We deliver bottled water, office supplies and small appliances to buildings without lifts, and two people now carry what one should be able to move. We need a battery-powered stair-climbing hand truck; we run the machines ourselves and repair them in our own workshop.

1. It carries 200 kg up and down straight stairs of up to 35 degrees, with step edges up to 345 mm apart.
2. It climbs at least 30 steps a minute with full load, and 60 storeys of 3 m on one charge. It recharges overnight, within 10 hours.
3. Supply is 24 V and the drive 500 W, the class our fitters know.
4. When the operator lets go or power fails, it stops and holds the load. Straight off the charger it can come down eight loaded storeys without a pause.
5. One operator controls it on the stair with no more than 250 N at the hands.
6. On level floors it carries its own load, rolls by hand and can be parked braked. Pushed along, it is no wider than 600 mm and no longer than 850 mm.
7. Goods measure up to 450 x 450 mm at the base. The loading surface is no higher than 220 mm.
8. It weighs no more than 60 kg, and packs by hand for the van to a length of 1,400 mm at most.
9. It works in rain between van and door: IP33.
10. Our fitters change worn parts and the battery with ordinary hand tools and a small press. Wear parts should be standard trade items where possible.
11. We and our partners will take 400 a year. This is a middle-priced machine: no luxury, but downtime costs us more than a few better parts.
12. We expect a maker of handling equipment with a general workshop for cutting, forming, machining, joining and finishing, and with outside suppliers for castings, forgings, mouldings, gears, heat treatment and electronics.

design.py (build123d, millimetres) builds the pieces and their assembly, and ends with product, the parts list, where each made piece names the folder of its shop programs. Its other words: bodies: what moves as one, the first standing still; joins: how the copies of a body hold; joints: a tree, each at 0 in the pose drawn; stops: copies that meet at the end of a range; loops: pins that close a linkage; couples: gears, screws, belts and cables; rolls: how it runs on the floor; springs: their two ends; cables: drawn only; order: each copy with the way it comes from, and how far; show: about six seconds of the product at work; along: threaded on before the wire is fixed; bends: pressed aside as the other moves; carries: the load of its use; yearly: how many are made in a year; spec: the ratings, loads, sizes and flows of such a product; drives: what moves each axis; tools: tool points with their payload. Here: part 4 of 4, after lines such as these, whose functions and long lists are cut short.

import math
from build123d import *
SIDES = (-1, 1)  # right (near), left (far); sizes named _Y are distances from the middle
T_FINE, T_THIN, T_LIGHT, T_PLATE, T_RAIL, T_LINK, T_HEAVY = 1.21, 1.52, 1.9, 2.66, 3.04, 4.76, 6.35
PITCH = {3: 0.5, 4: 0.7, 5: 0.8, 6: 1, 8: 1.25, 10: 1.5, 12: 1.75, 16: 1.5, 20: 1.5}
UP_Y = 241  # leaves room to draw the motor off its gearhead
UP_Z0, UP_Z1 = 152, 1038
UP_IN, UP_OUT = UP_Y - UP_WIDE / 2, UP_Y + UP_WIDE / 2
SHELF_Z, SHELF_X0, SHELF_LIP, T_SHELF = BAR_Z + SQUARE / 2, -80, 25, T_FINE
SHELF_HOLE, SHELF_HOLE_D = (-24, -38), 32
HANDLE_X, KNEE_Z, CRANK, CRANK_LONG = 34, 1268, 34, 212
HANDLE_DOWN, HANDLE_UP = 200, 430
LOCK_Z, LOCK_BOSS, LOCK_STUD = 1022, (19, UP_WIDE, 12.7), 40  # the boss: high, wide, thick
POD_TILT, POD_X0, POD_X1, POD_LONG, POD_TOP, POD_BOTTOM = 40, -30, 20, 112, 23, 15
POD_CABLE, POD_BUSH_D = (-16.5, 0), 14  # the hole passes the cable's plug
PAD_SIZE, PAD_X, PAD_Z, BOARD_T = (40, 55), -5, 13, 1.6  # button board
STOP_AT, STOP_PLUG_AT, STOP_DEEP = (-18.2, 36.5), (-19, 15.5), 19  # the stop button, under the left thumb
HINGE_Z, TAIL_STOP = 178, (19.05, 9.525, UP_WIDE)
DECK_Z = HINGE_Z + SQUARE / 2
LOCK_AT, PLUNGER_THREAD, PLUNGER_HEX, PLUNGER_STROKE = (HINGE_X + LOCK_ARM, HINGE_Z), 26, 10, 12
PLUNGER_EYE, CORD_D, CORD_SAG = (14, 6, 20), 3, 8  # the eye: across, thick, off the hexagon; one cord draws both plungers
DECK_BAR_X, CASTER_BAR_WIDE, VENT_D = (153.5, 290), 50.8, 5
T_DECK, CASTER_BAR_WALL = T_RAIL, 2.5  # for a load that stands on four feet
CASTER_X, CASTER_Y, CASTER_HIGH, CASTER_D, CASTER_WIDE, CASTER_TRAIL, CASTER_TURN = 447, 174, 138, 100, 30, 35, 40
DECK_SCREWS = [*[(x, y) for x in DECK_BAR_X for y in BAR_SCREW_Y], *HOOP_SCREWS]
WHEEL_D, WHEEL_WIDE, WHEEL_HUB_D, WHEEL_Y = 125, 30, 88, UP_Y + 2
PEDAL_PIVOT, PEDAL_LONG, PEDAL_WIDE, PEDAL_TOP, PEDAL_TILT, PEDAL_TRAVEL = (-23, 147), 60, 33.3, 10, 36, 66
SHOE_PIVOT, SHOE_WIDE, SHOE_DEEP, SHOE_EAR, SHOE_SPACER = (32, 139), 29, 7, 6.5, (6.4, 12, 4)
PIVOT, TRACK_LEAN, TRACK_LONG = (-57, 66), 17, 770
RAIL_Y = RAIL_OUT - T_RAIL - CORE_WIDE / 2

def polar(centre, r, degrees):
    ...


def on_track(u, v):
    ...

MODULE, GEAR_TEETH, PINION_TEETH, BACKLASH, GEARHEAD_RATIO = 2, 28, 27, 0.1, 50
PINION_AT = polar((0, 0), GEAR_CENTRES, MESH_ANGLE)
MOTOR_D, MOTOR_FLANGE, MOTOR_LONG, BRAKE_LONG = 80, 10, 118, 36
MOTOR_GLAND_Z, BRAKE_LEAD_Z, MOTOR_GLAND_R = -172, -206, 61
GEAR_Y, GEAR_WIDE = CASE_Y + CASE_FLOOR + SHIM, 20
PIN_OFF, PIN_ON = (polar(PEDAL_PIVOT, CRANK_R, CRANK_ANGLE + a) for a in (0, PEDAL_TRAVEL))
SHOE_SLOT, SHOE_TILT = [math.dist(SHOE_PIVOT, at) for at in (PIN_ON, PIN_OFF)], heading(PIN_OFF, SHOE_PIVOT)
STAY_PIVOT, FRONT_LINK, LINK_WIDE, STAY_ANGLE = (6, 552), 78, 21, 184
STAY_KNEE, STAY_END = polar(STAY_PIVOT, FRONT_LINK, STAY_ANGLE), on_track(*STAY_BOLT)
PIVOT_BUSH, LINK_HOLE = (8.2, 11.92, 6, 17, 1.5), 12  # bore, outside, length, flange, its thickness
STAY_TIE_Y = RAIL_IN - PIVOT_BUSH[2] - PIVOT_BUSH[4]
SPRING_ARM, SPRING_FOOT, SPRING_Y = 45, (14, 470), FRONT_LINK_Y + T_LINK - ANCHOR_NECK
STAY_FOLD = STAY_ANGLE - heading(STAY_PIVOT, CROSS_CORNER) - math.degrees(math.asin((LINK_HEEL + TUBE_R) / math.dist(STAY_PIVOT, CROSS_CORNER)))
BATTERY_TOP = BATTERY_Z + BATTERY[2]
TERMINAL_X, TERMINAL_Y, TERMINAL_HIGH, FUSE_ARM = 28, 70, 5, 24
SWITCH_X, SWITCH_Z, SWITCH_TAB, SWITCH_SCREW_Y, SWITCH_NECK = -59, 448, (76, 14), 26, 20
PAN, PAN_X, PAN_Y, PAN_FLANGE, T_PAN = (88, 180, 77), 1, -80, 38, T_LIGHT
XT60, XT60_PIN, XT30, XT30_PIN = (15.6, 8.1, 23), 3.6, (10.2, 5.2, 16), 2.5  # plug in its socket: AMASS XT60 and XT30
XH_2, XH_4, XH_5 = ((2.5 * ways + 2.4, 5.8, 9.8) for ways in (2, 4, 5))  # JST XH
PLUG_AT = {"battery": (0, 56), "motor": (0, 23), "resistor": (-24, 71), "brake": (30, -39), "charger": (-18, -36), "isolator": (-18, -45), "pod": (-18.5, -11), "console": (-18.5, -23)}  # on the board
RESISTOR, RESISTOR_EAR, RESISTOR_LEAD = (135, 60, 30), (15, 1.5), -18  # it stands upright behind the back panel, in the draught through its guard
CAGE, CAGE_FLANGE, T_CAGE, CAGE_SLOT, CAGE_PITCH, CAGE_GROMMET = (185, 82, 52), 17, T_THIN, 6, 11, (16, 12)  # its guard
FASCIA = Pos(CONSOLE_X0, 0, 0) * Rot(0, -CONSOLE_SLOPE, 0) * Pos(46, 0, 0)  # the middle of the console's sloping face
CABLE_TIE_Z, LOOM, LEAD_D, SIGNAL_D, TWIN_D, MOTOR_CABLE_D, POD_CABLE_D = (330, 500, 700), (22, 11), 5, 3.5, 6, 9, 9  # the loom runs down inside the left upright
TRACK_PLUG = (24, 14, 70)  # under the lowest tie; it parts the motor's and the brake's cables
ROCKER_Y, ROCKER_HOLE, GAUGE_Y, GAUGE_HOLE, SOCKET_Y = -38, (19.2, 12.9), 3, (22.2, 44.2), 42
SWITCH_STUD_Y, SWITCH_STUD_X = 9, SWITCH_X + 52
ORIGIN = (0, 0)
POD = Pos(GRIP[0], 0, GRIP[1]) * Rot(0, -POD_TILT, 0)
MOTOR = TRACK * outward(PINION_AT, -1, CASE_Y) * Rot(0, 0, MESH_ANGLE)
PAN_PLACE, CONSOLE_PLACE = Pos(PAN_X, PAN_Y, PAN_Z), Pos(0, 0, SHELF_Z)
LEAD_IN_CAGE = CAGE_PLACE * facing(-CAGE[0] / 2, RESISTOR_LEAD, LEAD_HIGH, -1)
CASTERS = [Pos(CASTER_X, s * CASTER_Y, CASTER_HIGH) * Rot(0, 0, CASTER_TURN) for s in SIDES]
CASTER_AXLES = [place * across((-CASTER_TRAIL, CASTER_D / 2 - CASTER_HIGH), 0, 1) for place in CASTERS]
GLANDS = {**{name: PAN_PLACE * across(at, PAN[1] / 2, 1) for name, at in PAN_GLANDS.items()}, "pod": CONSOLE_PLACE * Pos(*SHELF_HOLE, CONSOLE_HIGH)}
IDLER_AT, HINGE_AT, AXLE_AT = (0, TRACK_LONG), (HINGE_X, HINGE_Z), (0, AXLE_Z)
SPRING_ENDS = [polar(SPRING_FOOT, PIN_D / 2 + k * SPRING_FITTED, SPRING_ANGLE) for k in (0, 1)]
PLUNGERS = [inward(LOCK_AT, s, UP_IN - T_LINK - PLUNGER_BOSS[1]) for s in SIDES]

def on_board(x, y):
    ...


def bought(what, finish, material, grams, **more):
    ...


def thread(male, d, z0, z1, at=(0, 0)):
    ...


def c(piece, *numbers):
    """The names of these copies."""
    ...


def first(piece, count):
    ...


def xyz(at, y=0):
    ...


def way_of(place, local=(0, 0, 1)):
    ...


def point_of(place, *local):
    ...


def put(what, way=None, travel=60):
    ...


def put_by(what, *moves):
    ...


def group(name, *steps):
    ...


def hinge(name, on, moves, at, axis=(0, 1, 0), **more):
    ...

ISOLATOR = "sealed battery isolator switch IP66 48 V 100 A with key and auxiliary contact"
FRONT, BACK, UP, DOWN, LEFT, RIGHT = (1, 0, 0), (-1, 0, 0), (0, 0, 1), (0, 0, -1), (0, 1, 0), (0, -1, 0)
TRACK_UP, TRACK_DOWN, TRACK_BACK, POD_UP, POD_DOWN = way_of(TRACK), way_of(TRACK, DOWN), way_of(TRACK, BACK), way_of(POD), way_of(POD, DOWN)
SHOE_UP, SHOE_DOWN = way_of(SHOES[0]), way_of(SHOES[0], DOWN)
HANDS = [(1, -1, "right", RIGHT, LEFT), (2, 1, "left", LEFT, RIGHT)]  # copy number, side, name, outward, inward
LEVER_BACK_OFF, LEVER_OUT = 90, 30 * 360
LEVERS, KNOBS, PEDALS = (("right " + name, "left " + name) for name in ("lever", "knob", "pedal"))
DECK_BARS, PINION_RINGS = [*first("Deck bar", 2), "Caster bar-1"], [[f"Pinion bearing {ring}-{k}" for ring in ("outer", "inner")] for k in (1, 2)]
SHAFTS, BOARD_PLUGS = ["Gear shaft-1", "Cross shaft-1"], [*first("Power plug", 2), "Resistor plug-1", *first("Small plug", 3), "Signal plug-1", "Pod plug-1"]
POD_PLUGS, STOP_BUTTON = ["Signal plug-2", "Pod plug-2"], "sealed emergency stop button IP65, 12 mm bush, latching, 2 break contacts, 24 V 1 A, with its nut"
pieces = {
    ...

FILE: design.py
    "Heat pad": bought("self-adhesive thermal gap pad 3 W/mK, 16 x 44 x 5", "grey rubber", "silicone", 10),
    "Isolator": bought(ISOLATOR, "black plastic", "PA6-GF30", 90, threads=[thread(False, 4, -T_LIGHT, -T_LIGHT - 7, (0, s * SWITCH_SCREW_Y)) for s in SIDES]),
    "Isolator key": bought(ISOLATOR, "#e8702c plastic", "PA6", 7),
    "Cable gland": bought("split cable gland M20 x 1.5 with an insert for one or two leads", "black plastic", "PA6", 12, threads=[thread(True, 20, 0, -8)]),
    "Gland nut": bought("split gland lock nut M20 x 1.5", "black plastic", "PA6", 3, threads=[thread(False, 20, 0, 6)]),
    "Power plug": bought("XT60 plug and board socket, 30 A, 60 A peak", "yellow plastic", "PA6", 8), "Resistor plug": bought("XT30 plug and board socket, 15 A", "yellow plastic", "PA6", 3),
    "Small plug": bought("JST XH plug and board socket, 2 ways, 3 A", "white plastic", "PA6", 1), "Signal plug": bought("JST XH plug and board socket, 4 ways, 3 A", "white plastic", "PA6", 1),
    "Pod plug": bought("JST XH plug and board socket, 5 ways, 3 A", "white plastic", "PA6", 1),
    "Track plug": bought("sealed inline plug and socket, 2 ways of 50 A and 2 of 5 A", "black plastic", "PA6", 35),
    "Cable tie": {**bought("cable tie 250 x 4.8", "black plastic", "PA6", 1), "flexible": True},
    "Shelf grommet": bought("open grommet 32 x 26", "black rubber", "rubber", 3),
    "Power switch": {"bought": "SWITCH rocker", "finish": "#e0552b plastic"},
    "Charge gauge": bought("snap-in battery gauge 24 V 0.2 W, four lights", "black plastic", "ABS", 20),
}

bodies = {
    "frame": first("Upright", 2),
    "handle": ["Handle-1", *first("Handle slider", 4), *first("Slider pin", 4), "Pod top-1", "Pod bottom-1", *first("Pod screw", 4), "Button board-1", *first("Button board screw", 4),
               *first("Button", 4), *first("Key", 2), *first("Pod gasket", 2), "Stop button-1", "Stop nut-1", *POD_PLUGS, "Cable bush-1"],
    "platform": ["Platform hoop-1", "Deck-1", *first("Deck screw", len(DECK_SCREWS)), *DECK_BARS, *first("Hinge end", 2), *first("Lock sector", 2), *first("Hinge bush", 2), *first("Hinge sleeve", 2), *first("Caster boss", 2), *first("Caster head", 2)],
    "track": [*first("Inner plate", 2), "Right plate-1", "Left plate-1", *first("Crush sleeve", 2), *first("Dowel sleeve", 8), *first("Jack block", 4), *first("Jack screw", 4), *first("Jack nut", 4), *first("Rail core", 2), *first("Slide strip", 2), *first("Strip screw", 10),
              *first("Track tie", 2), "Stay tie-1", *first("Rail screw", 6), *first("Foot screw", 2), *first("Nut plate screw", 2), "Nut plate-1", *first("Trunnion", 2), *first("Trunnion screw", 8), *first("Trunnion shim", 2), *first("Trunnion circlip", 2),
              *first("Belt", 2),
              *first("Idler bearing inner", 4), *first("Idler sleeve", 2), *first("Idler spacer", 4), *first("Axle collar", 4), *first("Idler bolt", 2), *first("Idler nut", 2),
              *first("End bearing outer", 2), "Case bearing outer-1", "Gear case-1", "Case lid-1", *first("Lid screw", 4), *first("Lid pin", 2), "Shaft seal-1", *first("Pinion bearing outer", 2),
              "Gearhead-1", "Motor stator-1", "Motor brake-1", *first("Motor screw", 4), *c("Pivot bush", 5, 6)],
    "drive": [*SHAFTS, "Shaft pin-1", *first("Drive pulley", 2), *first("Pulley flange", 4), *first("Pulley key", 2), "Gear key-1", "Drive gear-1", "Gear shim-1", *first("End shim", 2), *first("End bearing inner", 2), "Case bearing inner-1"],
    "pinion": ["Pinion-1", *first("Pinion bearing inner", 2), "Gearhead output-1"],
    "rotor": ["Motor rotor-1", "Gearhead input-1"],
    "stay": [*first("Front link", 2), "Release bar-1", *c("Pivot bush", 3, 4), *c("Stay washer", 3, 4), *first("Knee screw", 2), *c("Spring anchor", 3, 4)],
    "isolator key": ["Isolator key-1"],
}
joints = [
    hinge("stay", "frame", "stay", xyz(STAY_PIVOT), range=[0, STAY_FOLD]),
    hinge("track fold", "frame", "track", xyz(PIVOT)),
    hinge("track drive", "track", "drive", xyz(PIVOT)),
    hinge("pinion", "track", "pinion", xyz(on_track(*PINION_AT), -GEAR_Y)),
    hinge("rotor", "track", "rotor", xyz(on_track(*PINION_AT))),
    {"name": "handle slide", "type": "slide", "on": "frame", "moves": "handle", "at": [HANDLE_X, 0, UP_Z1], "axis": UP, "range": [-HANDLE_DOWN, HANDLE_UP],
     "after": dict.fromkeys(LEVERS, LEVER_BACK_OFF), "holds_by": ["Clamp lever-1", "Handle-1"]},
    # the casters fold with the platform: the truck is laid on its tracks first, and is stored and carried so
    hinge("platform fold", "frame", "platform", xyz(HINGE_AT), RIGHT, range=[0, 90], after=dict.fromkeys(KNOBS, PLUNGER_STROKE)),
    hinge("isolator", "frame", "isolator key", [SWITCH_X, 0, SWITCH_Z], BACK, range=[0, 90], holds_by=["Isolator key-1", "Isolator-1"]),
]
stops = [
    {"joint": "stay", "at": 0, "between": ["Front link-1", "Stay stop-1"]},
    {"joint": "stay", "at": STAY_FOLD, "between": ["Front link-1", "Cross member-2"]},
    {"joint": "handle slide", "at": -HANDLE_DOWN, "between": ["Handle slider-1", "Fork top-1"]},
    {"joint": "handle slide", "at": HANDLE_UP, "between": ["Handle slider-3", "Handle guide-1"]},
    {"joint": "platform fold", "at": 0, "between": ["Hinge end-1", "Tail stop-1"]},
    {"joint": "platform fold", "at": 90, "between": ["Hinge end-1", "Tail stop-1"]},
]
couples = [
    {"follows": "pinion", "drive": "track drive", "ratio": -GEAR_TEETH / PINION_TEETH, "between": ["Pinion-1", "Drive gear-1"]},
    {"follows": "rotor", "drive": "pinion", "ratio": GEARHEAD_RATIO, "between": ["Gearhead input-1", "Gearhead output-1"], "unit": True},
]
joins = [
    *[[f"Cross member-{k}", f"Upright-{n}", "weld"] for k in (1, 2, 3) for n in (1, 2)], ["Battery tray-1", "Cross member-1", "weld"],  # steel is welded by MIG, aluminium by TIG
    *[[post, "Controller pan-1", "press"] for post in first("Standoff", 6)], *[[insert, "Shelf-1", "press"] for insert in first("Clinch nut", 8)],
    *[[insert, "Back panel-1", "press"] for insert in (*first("Resistor post", 4), *first("Guard stud", 4))], ["Guard grommet-1", "Resistor guard-1", "snap"],
    ["Pod top-1", "Handle-1", "clamp"], ["Pod bottom-1", "Handle-1", "clamp"], ["Cable bush-1", "Pod bottom-1", "snap"], ["Shelf grommet-1", "Shelf-1", "snap"],
    *[[plug, "Controller board-1", "solder"] for plug in BOARD_PLUGS], *[[part, "Button board-1", "solder"] for part in (*POD_PLUGS, *first("Button", 4))],
    *[[tie, "Upright-2", "tie"] for tie in first("Cable tie", len(CABLE_TIE_Z))], ["Track plug-1", "Cable tie-1", "tie"],
    *[[pad, "Controller pan-1", "glue"] for pad in first("Heat pad", 2)], *[[pin, "Gear case-1", "press"] for pin in first("Lid pin", 2)], ["Isolator cover-1", "Isolator-1", "press"],
    ["Strap foam-1", "Battery strap-1", "glue"], ["Fold sign-1", "Battery guard-1", "glue"], ["Power switch-1", "Console-1", "snap"], ["Charge gauge-1", "Console-1", "snap"],
    ["Case bearing outer-1", "Gear case-1", "press"], ["Case bearing inner-1", "Gear shaft-1", "press"], ["Shaft seal-1", "Case lid-1", "press"], *[[rings[1], "Pinion-1", "press"] for rings in PINION_RINGS],
    ["Gear key-1", "Gear shaft-1", "press"], [*SHAFTS, "press"],
    ["Shaft pin-1", "Cross shaft-1", "press"],  # its hole is reamed through both halves once they are pressed together; each half lists its own
    ["Gearhead input-1", "Motor rotor-1", "press"],  # the motor's shaft ends in a pinion that slides into mesh in the gearhead
]
loops, springs, frame_steps, track_steps, stay_steps, platform_steps, handle_steps, fitting_steps = ([] for _ in range(8))

for n, s, hand, out, into in HANDS:
    pair, fours, fives, (near, far) = (2 * n - 1, 2 * n), range(4 * n - 3, 4 * n + 1), range(5 * n - 4, 5 * n + 1), (RIGHT, LEFT)
    plates, bushes = (f"{hand.title()} plate-1", f"Inner plate-{n}"), first("Hinge bush" if s < 0 else "Hinge sleeve", 2)
    bodies.update({
        f"{hand} wheel": [f"Wheel tyre-{n}", f"Wheel hub-{n}"], f"{hand} pedal": [f"Brake pedal-{n}", f"Pedal pin-{n}"], f"{hand} shoe": [f"Brake shoe-{n}", f"Brake leaf-{n}", *c("Leaf screw", *pair), *c("Leaf nut", *pair)],
        f"{hand} caster": [f"Caster fork-{n}"], f"{hand} caster wheel": [f"Caster hub-{n}", f"Caster tyre-{n}"],
        f"{hand} idler": [f"Idler-{n}", *c("Idler bearing outer", *pair)], f"{hand} link": [f"Rear link-{n}"],
        f"{hand} lever": [f"Clamp lever-{n}"], f"{hand} knob": [f"Plunger knob-{n}"]})
    joints += [
        hinge(f"{hand} wheel", "frame", f"{hand} wheel", xyz(AXLE_AT, s * WHEEL_Y)),
        hinge(f"{hand} pedal", "frame", f"{hand} pedal", xyz(PEDAL_PIVOT, s * WHEEL_Y), RIGHT, range=[0, PEDAL_TRAVEL], holds_by=[f"Pedal washer-{2 * n}", f"Brake pedal-{n}"]),  # that holds it off; on, the leaf holds it 14 degrees past centre
        hinge(f"{hand} shoe", "frame", f"{hand} shoe", xyz(SHOE_PIVOT, s * WHEEL_Y), RIGHT),
        hinge(f"{hand} swivel", "platform", f"{hand} caster", point_of(CASTERS[n - 1], 0, 0, -15), UP),
        hinge(f"{hand} caster wheel", f"{hand} caster", f"{hand} caster wheel", point_of(CASTER_AXLES[n - 1], 0, 0, 0), way_of(CASTER_AXLES[n - 1])),
        hinge(f"{hand} idler", "track", f"{hand} idler", xyz(on_track(*IDLER_AT), s * RAIL_Y)),
        hinge(f"{hand} knee", "stay", f"{hand} link", xyz(STAY_KNEE, s * (STAY_TIE_Y + PIVOT_BUSH[2] / 2))),
        {"name": f"{hand} lever", "type": "screw", "on": "frame", "moves": f"{hand} lever", "at": [0, s * UP_Y, LOCK_Z], "axis": BACK, "pitch": PITCH[8], "range": [0, LEVER_OUT], "comes_out": True},
        {"name": f"{hand} knob", "type": "slide", "on": "frame", "moves": f"{hand} knob", "at": point_of(PLUNGERS[n - 1], 0, 0, -10), "axis": into, "range": [0, PLUNGER_STROKE]}]
    stops += [{"joint": f"{hand} pedal", "at": at, "between": [f"Pedal pin-{n}", f"Brake shoe-{n}"]} for at in (0, PEDAL_TRAVEL)]
    stops += [{"joint": f"{hand} knob", "at": at, "between": [f"Plunger knob-{n}", f"Plunger body-{n}"]} for at in (0, PLUNGER_STROKE)]
    loops.append({"type": "slot", "between": [f"{hand} shoe", f"{hand} pedal"], "at": xyz(PIN_OFF, s * WHEEL_Y), "axis": LEFT, "along": xyz(polar(ORIGIN, 1, SHOE_TILT))})
    loops.append({"between": [f"{hand} link", "track"], "at": xyz(STAY_END, s * (STAY_TIE_Y + PIVOT_BUSH[2] / 2)), "axis": LEFT})
    couples.append({"follows": f"{hand} idler", "drive": "track drive", "between": [f"Idler-{n}", f"Drive pulley-{n}"], "belt": f"Belt-{n}"})
    springs.append({"copy": f"Stay spring-{n}", "from": ["frame", xyz(SPRING_ENDS[0], s * SPRING_Y)], "to": ["stay", xyz(SPRING_ENDS[1], s * SPRING_Y)]})
    joins += [
        *[[f"{piece}-{n}", f"Upright-{n}", "weld"] for piece in ("Rear bar", "Lock boss", "Outer cheek", "Inner cheek", "Tail stop", "Fork top")], *[[f"Fork cheek-{k}", f"Fork top-{n}", "weld"] for k in pair],
        *[[f"Tail stop-{n}", f"{cheek} cheek-{n}", "weld"] for cheek in ("Inner", "Outer")], [f"Plunger boss-{n}", f"Inner cheek-{n}", "weld"],
        ["Shelf-1", f"Rear bar-{n}", "weld"], ["Shelf-1", f"Upright-{n}", "weld"], [f"Stay bracket-{n}", "Cross member-2", "weld"],
        *[[f"Hinge end-{n}", piece, "weld"] for piece in ("Platform hoop-1", "Deck bar-1", f"Lock sector-{n}")], [f"Caster boss-{n}", "Caster bar-1", "weld"],
        *[[f"Jack block-{k}", plate, "weld"] for k, plate in zip(pair, plates)],
        *[[bush, f"Hinge end-{n}", "press"] for bush in bushes], *[[f"Idler bearing outer-{k}", f"Idler-{n}", "press"] for k in pair],
        [f"Tube plug-{n}", f"Rear bar-{n}", "press"], [f"Pedal pin-{n}", f"Brake pedal-{n}", "press"], *[[pin, "Handle-1", "press"] for pin in c("Slider pin", n, n + 2)],
        [f"Hanger bush-{n}", f"Hanger-{n}", "press"], [f"Trunnion circlip-{n}", f"Trunnion-{n}", "snap"], [f"End bearing inner-{n}", SHAFTS[n - 1], "press"],
        *[[sleeve, plates[1], "press"] for sleeve in c("Dowel sleeve", *fours)], [f"Terminal boot-{n}", f"Terminal bolt-{n}", "press"],
        [f"Pulley key-{n}", SHAFTS[n - 1], "press"], [f"Stay stop-{n}", f"Stay bracket-{n}", "press"],
        [f"Spring anchor-{n}", f"Stay bracket-{n}", "press"], [f"Spring anchor-{n + 2}", f"Front link-{n}", "press"]]
    frame_steps += [
        put(f"Rear bar-{n}", BACK, 130), put(f"Lock boss-{n}", BACK), put(f"Fork top-{n}", DOWN), put(c("Fork cheek", *pair), DOWN, 120), put(f"Tail stop-{n}", FRONT),
        put(f"Inner cheek-{n}", into, 30), put(f"Plunger boss-{n}", into), put(f"Outer cheek-{n}", out), put(f"Stay bracket-{n}", BACK, 120)]
    fitting_steps += [
        put(f"Tube plug-{n}", BACK), put(f"Stay stop-{n}", out, 30), put(f"Spring anchor-{n}", into, 30),
        group(f"{hand} shoe", put(f"Brake shoe-{n}"), put(f"Brake leaf-{n}", SHOE_DOWN), put(c("Leaf screw", *pair), SHOE_DOWN), put(c("Leaf nut", *pair), SHOE_UP)),
        group(f"{hand} pedal", put(f"Brake pedal-{n}"), put(f"@{hand} shoe", SHOE_DOWN), put(f"Pedal pin-{n}", out),
              *[put(f"{piece}-{k}", way) for piece in ("Pedal washer", "Pedal shim") for k, way in zip(pair, (near, far))]),
        put(f"@{hand} pedal", BACK, 120), put(c("Shoe spacer", *pair), FRONT), put(c("Pedal bolt", n, n + 2), out), put(c("Pedal nut", n, n + 2), into, 20),
        put([f"Wheel tyre-{n}", f"Wheel hub-{n}", f"Wheel sleeve-{n}"], DOWN, 140), put(f"Axle bolt-{n}", out, 70), put(f"Axle nut-{n}", into, 20)]
    stay_steps += [
        group(f"{hand} front link", put(f"Front link-{n}"), put(f"Spring anchor-{n + 2}", into)), put(f"@{hand} front link", out), put(f"Pivot bush-{n}", out), put(f"Stay washer-{n + 2}", out),
        put(f"Rear link-{n}", out), put(c("Pivot bush", n + 2, n + 4), out), put(f"Knee screw-{n}", out)]
    track_steps += [
        group(f"{hand} inner plate", put(plates[1]), put(f"Jack block-{pair[1]}", into), put(c("Dowel sleeve", *fours), out)),
        put(f"@{hand} inner plate", out, 120), put(f"Pulley flange-{pair[2 - n]}", out, 80), put(f"Pulley key-{n}", TRACK_UP, 20), put(f"Drive pulley-{n}", out, 80),
        group(f"{hand} core", put(f"Rail core-{n}"), put(f"Slide strip-{n}", TRACK_BACK), put(c("Strip screw", *fives), TRACK_BACK), put(f"Crush sleeve-{n}", LEFT)),
        put(f"@{hand} core", out, 80), put(f"Pulley flange-{pair[n - 1]}", out), put(f"End shim-{n}", out), put([f"End bearing outer-{n}", f"End bearing inner-{n}"], out),
        group(f"{hand} idler", put(f"Idler-{n}"), put([f"Idler bearing outer-{pair[0]}", f"Idler bearing inner-{pair[0]}"], near), put(f"Idler sleeve-{n}", far),
              put([f"Idler bearing outer-{pair[1]}", f"Idler bearing inner-{pair[1]}"], far)),
        group(f"{hand} axle", put(f"Idler bolt-{n}"), put(f"Axle collar-{pair[2 - n]}", out, 110)), put(f"@{hand} axle", into, 110),
        put(f"Idler spacer-{pair[2 - n]}", out, 100), put(f"@{hand} idler", out, 100), put(f"Idler spacer-{pair[n - 1]}", out), put(f"Belt-{n}", out, 100),
        group(f"{hand} outer plate", put(plates[0]), put(f"Jack block-{pair[0]}", out), put(f"Trunnion-{n}", out), put(c("Trunnion screw", *fours), into)),
        put(f"@{hand} outer plate", out),
        *([put([*first("Rail screw", 3), *first("Foot screw", 2)], out, 100)] if s < 0 else [put_by("Nut plate-1", (into, 3), (TRACK_BACK, 90)), put([*c("Rail screw", 4, 5, 6), *first("Nut plate screw", 2)], out, 100)]),
        put(f"Axle collar-{pair[n - 1]}", out), put(f"Idler nut-{n}", out, 30),
        *[put(f"Jack nut-{k}", way, 20) for k, way in zip(pair, (out, into))], put(c("Jack screw", *pair), TRACK_DOWN, 25),
        group(f"{hand} hanger", put(f"Hanger-{n}"), put(f"Hanger bush-{n}", into)), put(f"@{hand} hanger", out), put(f"Trunnion shim-{n}", out), put(f"Trunnion circlip-{n}", out)]
    platform_steps += [put(bushes[0], near, 20), put(bushes[1], far, 20), put([f"Caster {part}-{n}" for part in ("head", "fork", "hub", "tyre")], DOWN)]
    handle_steps += [put(f"Handle guide-{n}", DOWN, 700), put(f"Handle slider-{n + 2}", DOWN, 220), put(f"Handle slider-{n}", DOWN), put(c("Slider pin", n, n + 2), out)]
joins += [[bar, "Platform hoop-1", "weld"] for bar in DECK_BARS[1:]]

order = [
    # the frame is welded and coated
    put("Upright-1"), put(first("Cross member", 3), LEFT), group("shelf", put("Shelf-1"), put(first("Clinch nut", 4), UP), put(c("Clinch nut", 5, 6, 7, 8), DOWN)),
    put("@shelf", LEFT), put("Upright-2", LEFT), *frame_steps, put("Battery tray-1", UP, 40), *fitting_steps,
    # console
    put("Shelf grommet-1", UP, 30),
    group("console", put("Console-1"), put(["Power switch-1", "Charge gauge-1", "Charging socket-1"], way_of(FASCIA)), put("Socket nut-1", way_of(FASCIA, DOWN), 16), put("Cable gland-5", UP), put("Gland nut-5", DOWN, 90)),
    put("@console", UP, 110), put(first("Console screw", 4), UP),
    # the track unit is built on the bench, from the gear case outward
    group("stays", put(["Release bar-1", "Stay tie-1"]), *stay_steps),
    group("shaft", put("Gear shaft-1"), put("Cross shaft-1", LEFT), put("Shaft pin-1", TRACK_UP), put(["Case bearing outer-1", "Case bearing inner-1"], RIGHT, 130)),
    group("pinion", put("Pinion-1"), put(PINION_RINGS[0], LEFT), put(PINION_RINGS[1], RIGHT)),
    group("lid", put("Case lid-1"), put("Shaft seal-1", LEFT)),
    group("tracks", put("Gear case-1"), put(first("Lid pin", 2), RIGHT),
          put(["Gearhead-1", "Gearhead input-1", "Gearhead output-1"], LEFT), put(["Motor stator-1", "Motor rotor-1", "Motor brake-1"], LEFT), put(first("Motor screw", 4), LEFT, 170), put("@pinion", RIGHT),
          put("@shaft", RIGHT, 380), put("Gear shim-1", RIGHT, 120), put_by("Gear key-1", (TRACK_UP, 4), (RIGHT, 120)), put("Drive gear-1", RIGHT, 120),
          put("@lid", RIGHT, 120), put(first("Lid screw", 4), RIGHT), *track_steps[:2], put(first("Track tie", 2), LEFT), put("@stays", LEFT), *track_steps[2:]),
    put("@tracks", BACK, 300), put(c("Hanger screw", 1, 2), LEFT, 45), put(c("Hanger nut", 1, 2), RIGHT), put(c("Hanger screw", 3, 4), RIGHT, 45), put(c("Hanger nut", 3, 4), LEFT),
    put(first("Stay washer", 2), UP, 40), put("Stay screw-1", RIGHT, 25), put("Stay screw-2", LEFT, 25), put(first("Stay spring", 2), BACK, 30),
    # handle
    group("buttons", put("Button board-1"), put(first("Button", 4), POD_UP), put(POD_PLUGS, POD_DOWN)),
    group("pod", put("Pod top-1"), put("Stop button-1", POD_UP), put("Stop nut-1", POD_DOWN), put(first("Key", 2), POD_DOWN), put("@buttons", POD_DOWN), put(first("Button board screw", 4), POD_DOWN)),
    group("pod base", put("Pod bottom-1"), put("Cable bush-1", POD_UP)),
    group("handle", put("Handle-1"), *handle_steps, put("Pod gasket-1", POD_UP), put("Pod gasket-2", POD_DOWN), put("@pod", POD_UP), put("@pod base", POD_DOWN), put(first("Pod screw", 4), POD_DOWN)),
    put("@handle", UP, 700), put(first("Guide screw", 2), BACK, 30), put(first("Clamp lever", 2), BACK),
    # battery
    put(first("Strap post", 2), UP, 30), put(first("Post nut", 2), DOWN, 15), put_by("Battery-1", (UP, 25), (FRONT, 150)),
    group("strap", put("Battery strap-1"), put("Strap foam-1", DOWN), put(["Isolator-1", "Isolator key-1"], UP), put(first("Isolator screw", 2), BACK)),
    put_by("@strap", (UP, 24), (FRONT, 170)), put(first("Strap screw", 2), UP, 30), put(["Fuse-1", "Minus lug-1"], UP, 40), put(first("Terminal bolt", 2), UP, 40),
    put(first("Terminal boot", 2), UP, 40), put("Isolator cover-1", FRONT),
    # back panel, with the stays' catch and the braking resistor
    group("resistor guard", put("Resistor guard-1"), put("Guard grommet-1", UP, 20)),
    group("panel", put("Back panel-1"), put([*first("Resistor post", 4), *first("Guard stud", 4)], FRONT), put("Stay catch-1", BACK), put(first("Catch screw", 2), FRONT), put(first("Catch nut", 2), BACK),
          put("Braking resistor-1", BACK), put(first("Resistor screw", 4), BACK), put("@resistor guard", BACK), put(first("Guard nut", 4), BACK)),
    put("@panel", FRONT), put(first("Panel screw", 6), FRONT),
    # every lead now hangs under the shelf: it is plugged into the open pan, its gland is closed round it, and the pan goes up
    group("board", put("Controller board-1"), put(BOARD_PLUGS, UP)),
    group("controller", put("Controller pan-1"), put(first("Standoff", 6), DOWN), put(first("Heat pad", 2), UP, 90), put("@board", UP, 90), put(first("Board screw", 6), UP, 90),
          *[step for k in (3, 4, 1, 2) for step in (put(f"Cable gland-{k}", LEFT), put(f"Gland nut-{k}", RIGHT, 8))]),
    *[put_by(what, (DOWN, 90), (BACK, 150), (UP, 300)) for what in ("@controller", first("Pan screw", 4))], put("Track plug-1", RIGHT, 30), {"put": first("Cable tie", len(CABLE_TIE_Z)), "in_place": "tied"},
    # guards and platform
    put("Battery guard-1", FRONT), put(c("Panel screw", 7, 8, 9, 10), FRONT),
    put(first("Corner guard", 3), RIGHT), put(first("Guard screw", 6), RIGHT),
    put(c("Corner guard", 4, 5, 6), LEFT), put(c("Guard screw", *range(7, 13)), LEFT),
    group("platform", put("Platform hoop-1"), put(first("Hinge end", 2), BACK), put(DECK_BARS, UP), put(first("Lock sector", 2), DOWN), put(first("Caster boss", 2), DOWN),
          put("Deck-1", UP), put(first("Deck screw", len(DECK_SCREWS)), UP), *platform_steps),
    put("@platform", FRONT, 150), *[step for n, _, _, out, into in HANDS for step in (put(f"Hinge bolt-{n}", out), put(f"Hinge nut-{n}", into, 20), put([f"Plunger body-{n}", f"Plunger knob-{n}"], into, 45))],
    put_by("Heel plate-1", (FRONT, 5.7), (UP, 60)), put(c("Panel screw", 11, 12, 13), FRONT), put("Fold sign-1", FRONT),
]


def route(d, finish, *points):
    """points: (place, direction) on the frame, or (body, place, direction)."""
    through = [[body, [round(v, 2) for v in at], list(way)] for body, at, way in (p if len(p) == 3 else ("frame", *p) for p in points)]
    return {"d": d, "finish": finish, "through": through}


def plug_top(name, size, dx=0):
    return point_of(on_board(*PLUG_AT[name]), dx, 0, size[2])


def in_pan(x, y, z):
    return point_of(PAN_PLACE, x, y, z)


def through_gland(gland, aside, up):
    """Out through one of the pan's glands, so far off its middle."""
    return [(point_of(GLANDS[gland], aside, -up, z), LEFT) for z in (-9, 30)]


def down_loom(x, y, aside, z):
    """Over the resistor's guard at the height z, so far aside of the lane (x, y), and down that lane in the loom."""
    return [((x + aside, y - 32, z), LEFT), *[((x, y, z), DOWN) for z in (z - 32, CABLE_TIE_Z[2], CABLE_TIE_Z[1])]]


def into_console(plug, size, dx, aside, lane, terminal_y, deep):
    """From a plug on the board, round a loop that lets the pan down, up through the shelf at lane, to the back of a unit in the console's face."""
    back, x, y, start = CONSOLE_PLACE * FASCIA * Pos(0, terminal_y, -deep), SHELF_HOLE[0] + lane[0], SHELF_HOLE[1] + lane[1], plug_top(plug, size, dx)
    loop = [((start[0], PAN_Y - 69, start[2] + 16), RIGHT), ((start[0], PAN_Y - 85, start[2] + 32), UP), ((start[0], PAN_Y - 69, start[2] + 48), LEFT)]
    return [(start, UP), *loop, ((x + aside, PAN_Y - 5, SHELF_Z - 28), LEFT), ((x, y, SHELF_Z - 4), UP), ((x, y, SHELF_Z + 3), UP), (point_of(back, 0, 0, 0), way_of(back))]

RED, DARK = "#b02020 rubber", "black rubber"
MOTOR_WAY, LUG_Z = way_of(MOTOR, BACK), BATTERY_TOP + TERMINAL_HIGH + 1
MOTOR_LANE, BRAKE_LANE = (10, UP_IN - 5), (17.5, UP_IN - 3)
PLUG_FOOT, PLUG_TOP = (CABLE_TIE_Z[0] + s * TRACK_PLUG[2] / 2 for s in SIDES)
#   25.6 V, 26 A rated, 44 A peak: battery plus, 40 A slow fuse, isolator, 4 mm2 leads, XT60, the controller's MOSFET bridge, XT60, 2 x 4 mm2 cable, track plug, motor
#   over 31 V on that rail, when the battery can't take the 190 W of a descent: 10 A fuse, XT30, 2 x 1 mm2 lead, braking resistor (9 A), brake chopper and a second transistor that the power switch opens
#     the resistor's thermostat opens after 5 minutes of that, ten storeys; the controller sees it, and creeps on the shorted motor to the next landing
#   25.6 V, 0.6 A: from that rail through a 2 A fuse on the board, the isolator's auxiliary contact and the console's power switch; it feeds the gauge, the regulators and the brake (0.5 A)
#   12 V, 30 mA (U1) for the gate drivers and comparators; 5 V, 15 mA (U2) for the microcontroller, the current amplifier and, through 100 ohm, the pod's five-core cable
#   29.2 V, 3 A from the charger: console socket, fuse and diode on the board, battery
# Sensors, on the board: current shunt with amplifier, which reads both ways and trips the gate drivers at 50 A; dividers on the supply and on the braking resistor; thermistor beside the MOSFETs.
# Stop circuit, on two channels: a held key closes two buttons, each on its own core. One enables the gate drivers and closes one of two switches in series with the brake;
#   the other asks the microcontroller, which gives the pulses and closes the second switch. It doesn't start until both channels have been open, nor with both keys down.
#   Letting go, the stop button on the pod (both channels), the power switch or the isolator cuts the motor and drops the brake, also while the motor generates.
cables = [
    route(LEAD_D, RED, ((TERMINAL_X - FUSE_ARM, -TERMINAL_Y + 12, LUG_Z + 12), LEFT), ((SWITCH_STUD_X - 3, -SWITCH_STUD_Y - 3, SWITCH_Z), LEFT)),
    route(LEAD_D, RED, (plug_top("battery", XT60, XT60_PIN), UP), *through_gland("battery", 2.6, 0), *down_loom(18.5, UP_IN - 8.5, 6, 866), ((SWITCH_STUD_X - 3, 130, SWITCH_Z), RIGHT), ((SWITCH_STUD_X - 3, SWITCH_STUD_Y + 3, SWITCH_Z), RIGHT)),
    route(LEAD_D, DARK, (plug_top("battery", XT60, -XT60_PIN), UP), *through_gland("battery", -2.6, 0), ((22, 120, 876), (-0.1, 1, -0.6)), *down_loom(2.6, UP_IN - 8.2, 0, 862),
          ((17, 140, LUG_Z + 4), RIGHT), ((TERMINAL_X, TERMINAL_Y + 15, LUG_Z), RIGHT), ((TERMINAL_X, TERMINAL_Y + 7, LUG_Z), RIGHT)),
    route(MOTOR_CABLE_D, DARK, (plug_top("motor", XT60), UP), (in_pan(-5, 42, 64), LEFT), *through_gland("motor", 0, 0), *down_loom(*MOTOR_LANE, -2, 908), ((*MOTOR_LANE, PLUG_TOP), DOWN)),
    route(MOTOR_CABLE_D, DARK, ((*MOTOR_LANE, PLUG_FOOT), DOWN), ((8, UP_IN - 26, 232), (0, -0.5, -1)), ("track", point_of(MOTOR, MOTOR_GLAND_R + 33, 0, MOTOR_GLAND_Z - 33), RIGHT), ("track", point_of(MOTOR, MOTOR_GLAND_R, 0, MOTOR_GLAND_Z), MOTOR_WAY)),
    route(TWIN_D, DARK, (plug_top("brake", XH_2), UP), (in_pan(34, -33, 37), LEFT), (in_pan(36, 38, 31), LEFT), *through_gland("brake", 0, 0), *down_loom(*BRAKE_LANE, -3, 884), ((*BRAKE_LANE, PLUG_TOP), DOWN)),
    route(TWIN_D, DARK, ((*BRAKE_LANE, PLUG_FOOT), DOWN), ((16, UP_IN - 22, 222), (0, -0.3, -1)), ("track", point_of(MOTOR, MOTOR_D / 2 + 26, 0, BRAKE_LEAD_Z - 22), RIGHT), ("track", point_of(MOTOR, MOTOR_D / 2 + 6, 0, BRAKE_LEAD_Z), MOTOR_WAY)),
    # the pod's cable; the loop behind the right upright is its slack for the handle's travel
    route(POD_CABLE_D, DARK, ("handle", point_of(POD, *POD_CABLE, PAD_Z - XH_5[2]), POD_DOWN), ("handle", point_of(POD, *POD_CABLE, -POD_BOTTOM - 12), POD_DOWN),
          ("handle", (170, 0, 1345), (-0.03, 0, -1)), ("handle", (157, 0, 1245), (-0.3, 0, -1)), ((109, 0, 1165), (-1, 0, -1.1)), ((54, 0, 1122), (-1, -0.2, -0.6)),
          ((14, -105, 1075), (0, -1, -0.4)), ((14, -205, 990), DOWN), ((12, -162, 942), LEFT), ((2, -120, 995), UP), ((-24, -74, 1075), LEFT),
          (point_of(GLANDS["pod"], 0, 0, 27), DOWN), (point_of(GLANDS["pod"], 0, 0, -10), DOWN), ((*SHELF_HOLE, SHELF_Z), (0, -0.85, -1)), (plug_top("pod", XH_5), DOWN)),
    route(CORD_D, DARK, ("handle", point_of(POD, *STOP_AT, POD_TOP - STOP_DEEP), POD_DOWN), ("handle", point_of(POD, STOP_AT[0], (STOP_AT[1] + STOP_PLUG_AT[1]) / 2, -7), RIGHT),
          ("handle", point_of(POD, *STOP_PLUG_AT, PAD_Z - XH_4[2]), POD_UP)),
    route(SIGNAL_D, DARK, *into_console("console", XH_4, -2.5, 0, (-9, 0), ROCKER_Y, 17)),
    route(SIGNAL_D, DARK, *into_console("console", XH_4, 2.5, 6, (7, 7), GAUGE_Y, 14)),
    route(SIGNAL_D, DARK, *into_console("charger", XH_2, 0, 10, (10, 0), SOCKET_Y, 13)),
    route(SIGNAL_D, DARK, (plug_top("isolator", XH_2), UP), (in_pan(-29, -48, 31), (-0.6, 1, 0)), (in_pan(-36, -15, 30), LEFT), (in_pan(-36, 48, 29), LEFT), *through_gland("resistor", -2, -2.5),
          *down_loom(2.6, UP_IN - 2.6, -5, 884), ((-18, 130, SWITCH_Z), RIGHT), ((SWITCH_X + 19, 18, SWITCH_Z), RIGHT)),
    route(TWIN_D, DARK, (plug_top("resistor", XT30), UP), (in_pan(-24.5, 68, 36), LEFT), *through_gland("resistor", 1.5, 2), ((6, 112, 866), (0.8, 1, -0.5)),
          *[(point_of(LEAD_IN_CAGE, 0, 0, z), DOWN) for z in (5, (RESISTOR[0] - CAGE[0]) / 2)]),
    # the cord between the plungers' eyes, under the heel plate
    route(CORD_D, "#e0552b rubber", ("right knob", point_of(PLUNGERS[0], 0, 0, PLUNGER_HEX + PLUNGER_EYE[2] + PLUNGER_EYE[0] / 2), LEFT), (xyz((LOCK_AT[0], HINGE_Z - CORD_SAG)), LEFT),
          ("left knob", point_of(PLUNGERS[1], 0, 0, PLUNGER_HEX + PLUNGER_EYE[2] + PLUNGER_EYE[0] / 2), LEFT)),
]

product = {
    "name": "Tracked stair-climbing hand truck",
    "yearly": 400,
    "pieces": pieces, "bodies": bodies, "joins": joins, "joints": joints, "stops": stops, "loops": loops, "couples": couples, "springs": springs, "cables": cables, "order": order,
    "bends": [["Stay catch-1", "Release bar-1"]],
    # 1.59 N m x 51.9 x 0.9 at 58 rpm: 0.21 m/s, 37 steps a minute; the controller limits the current to 1.7 times the rated
    "drives": [{"joint": "track drive", "by": ["Motor stator-1", "Motor rotor-1"], "rated": 74, "peak": 126, "speed": 345, "brake": True}],
    # on stairs the load is stacked high against the back, with the handle right out: 200 kg centred 140 off the back and 500 over the deck leave 150 N at the grip
    "tools": [{"on": "Deck-1", "at": [DECK_BAR_X[1], 0, DECK_Z + T_DECK], "payload_kg": 200}],
    "carries": [{"on": ["Deck-1"], "newtons": 2000}],
    "rolls": {"along": FRONT, "wheels": [[f"{hand} {joint}", f"{tyre}-{n}"] for n, _, hand, _, _ in HANDS for joint, tyre in (("wheel", "Wheel tyre"), ("caster wheel", "Caster tyre"))]},
    "show": [
        {"move": {**dict.fromkeys(LEVERS, LEVER_BACK_OFF), **dict.fromkeys(PEDALS, PEDAL_TRAVEL)}, "seconds": 0.4},
        {"move": {"stay": STAY_FOLD, "handle slide": -HANDLE_DOWN}, "seconds": 1.1},
        {"move": {"stay": 0, "handle slide": 150}, "seconds": 1.2},
        {"move": {**dict.fromkeys((*LEVERS, *PEDALS), 0), "right swivel": -CASTER_TURN, "left swivel": -CASTER_TURN}, "seconds": 0.5},
        {"move": {"roll": 200}, "seconds": 0.8},
        {"move": {"track drive": -690}, "seconds": 2, "steady": True},
    ],
    # the folded corners of pan and console are closed with seam sealer, which isn't drawn
    # the load: 253 kg on 35 degrees, with the belts sliding on their strips at a friction of 0.3
    "spec": {"loads": [{"joint": "track drive", "newton_metres": 71}], "grams": 46000, "volts": 25.6, "watts": 640, "ip": 33},
}
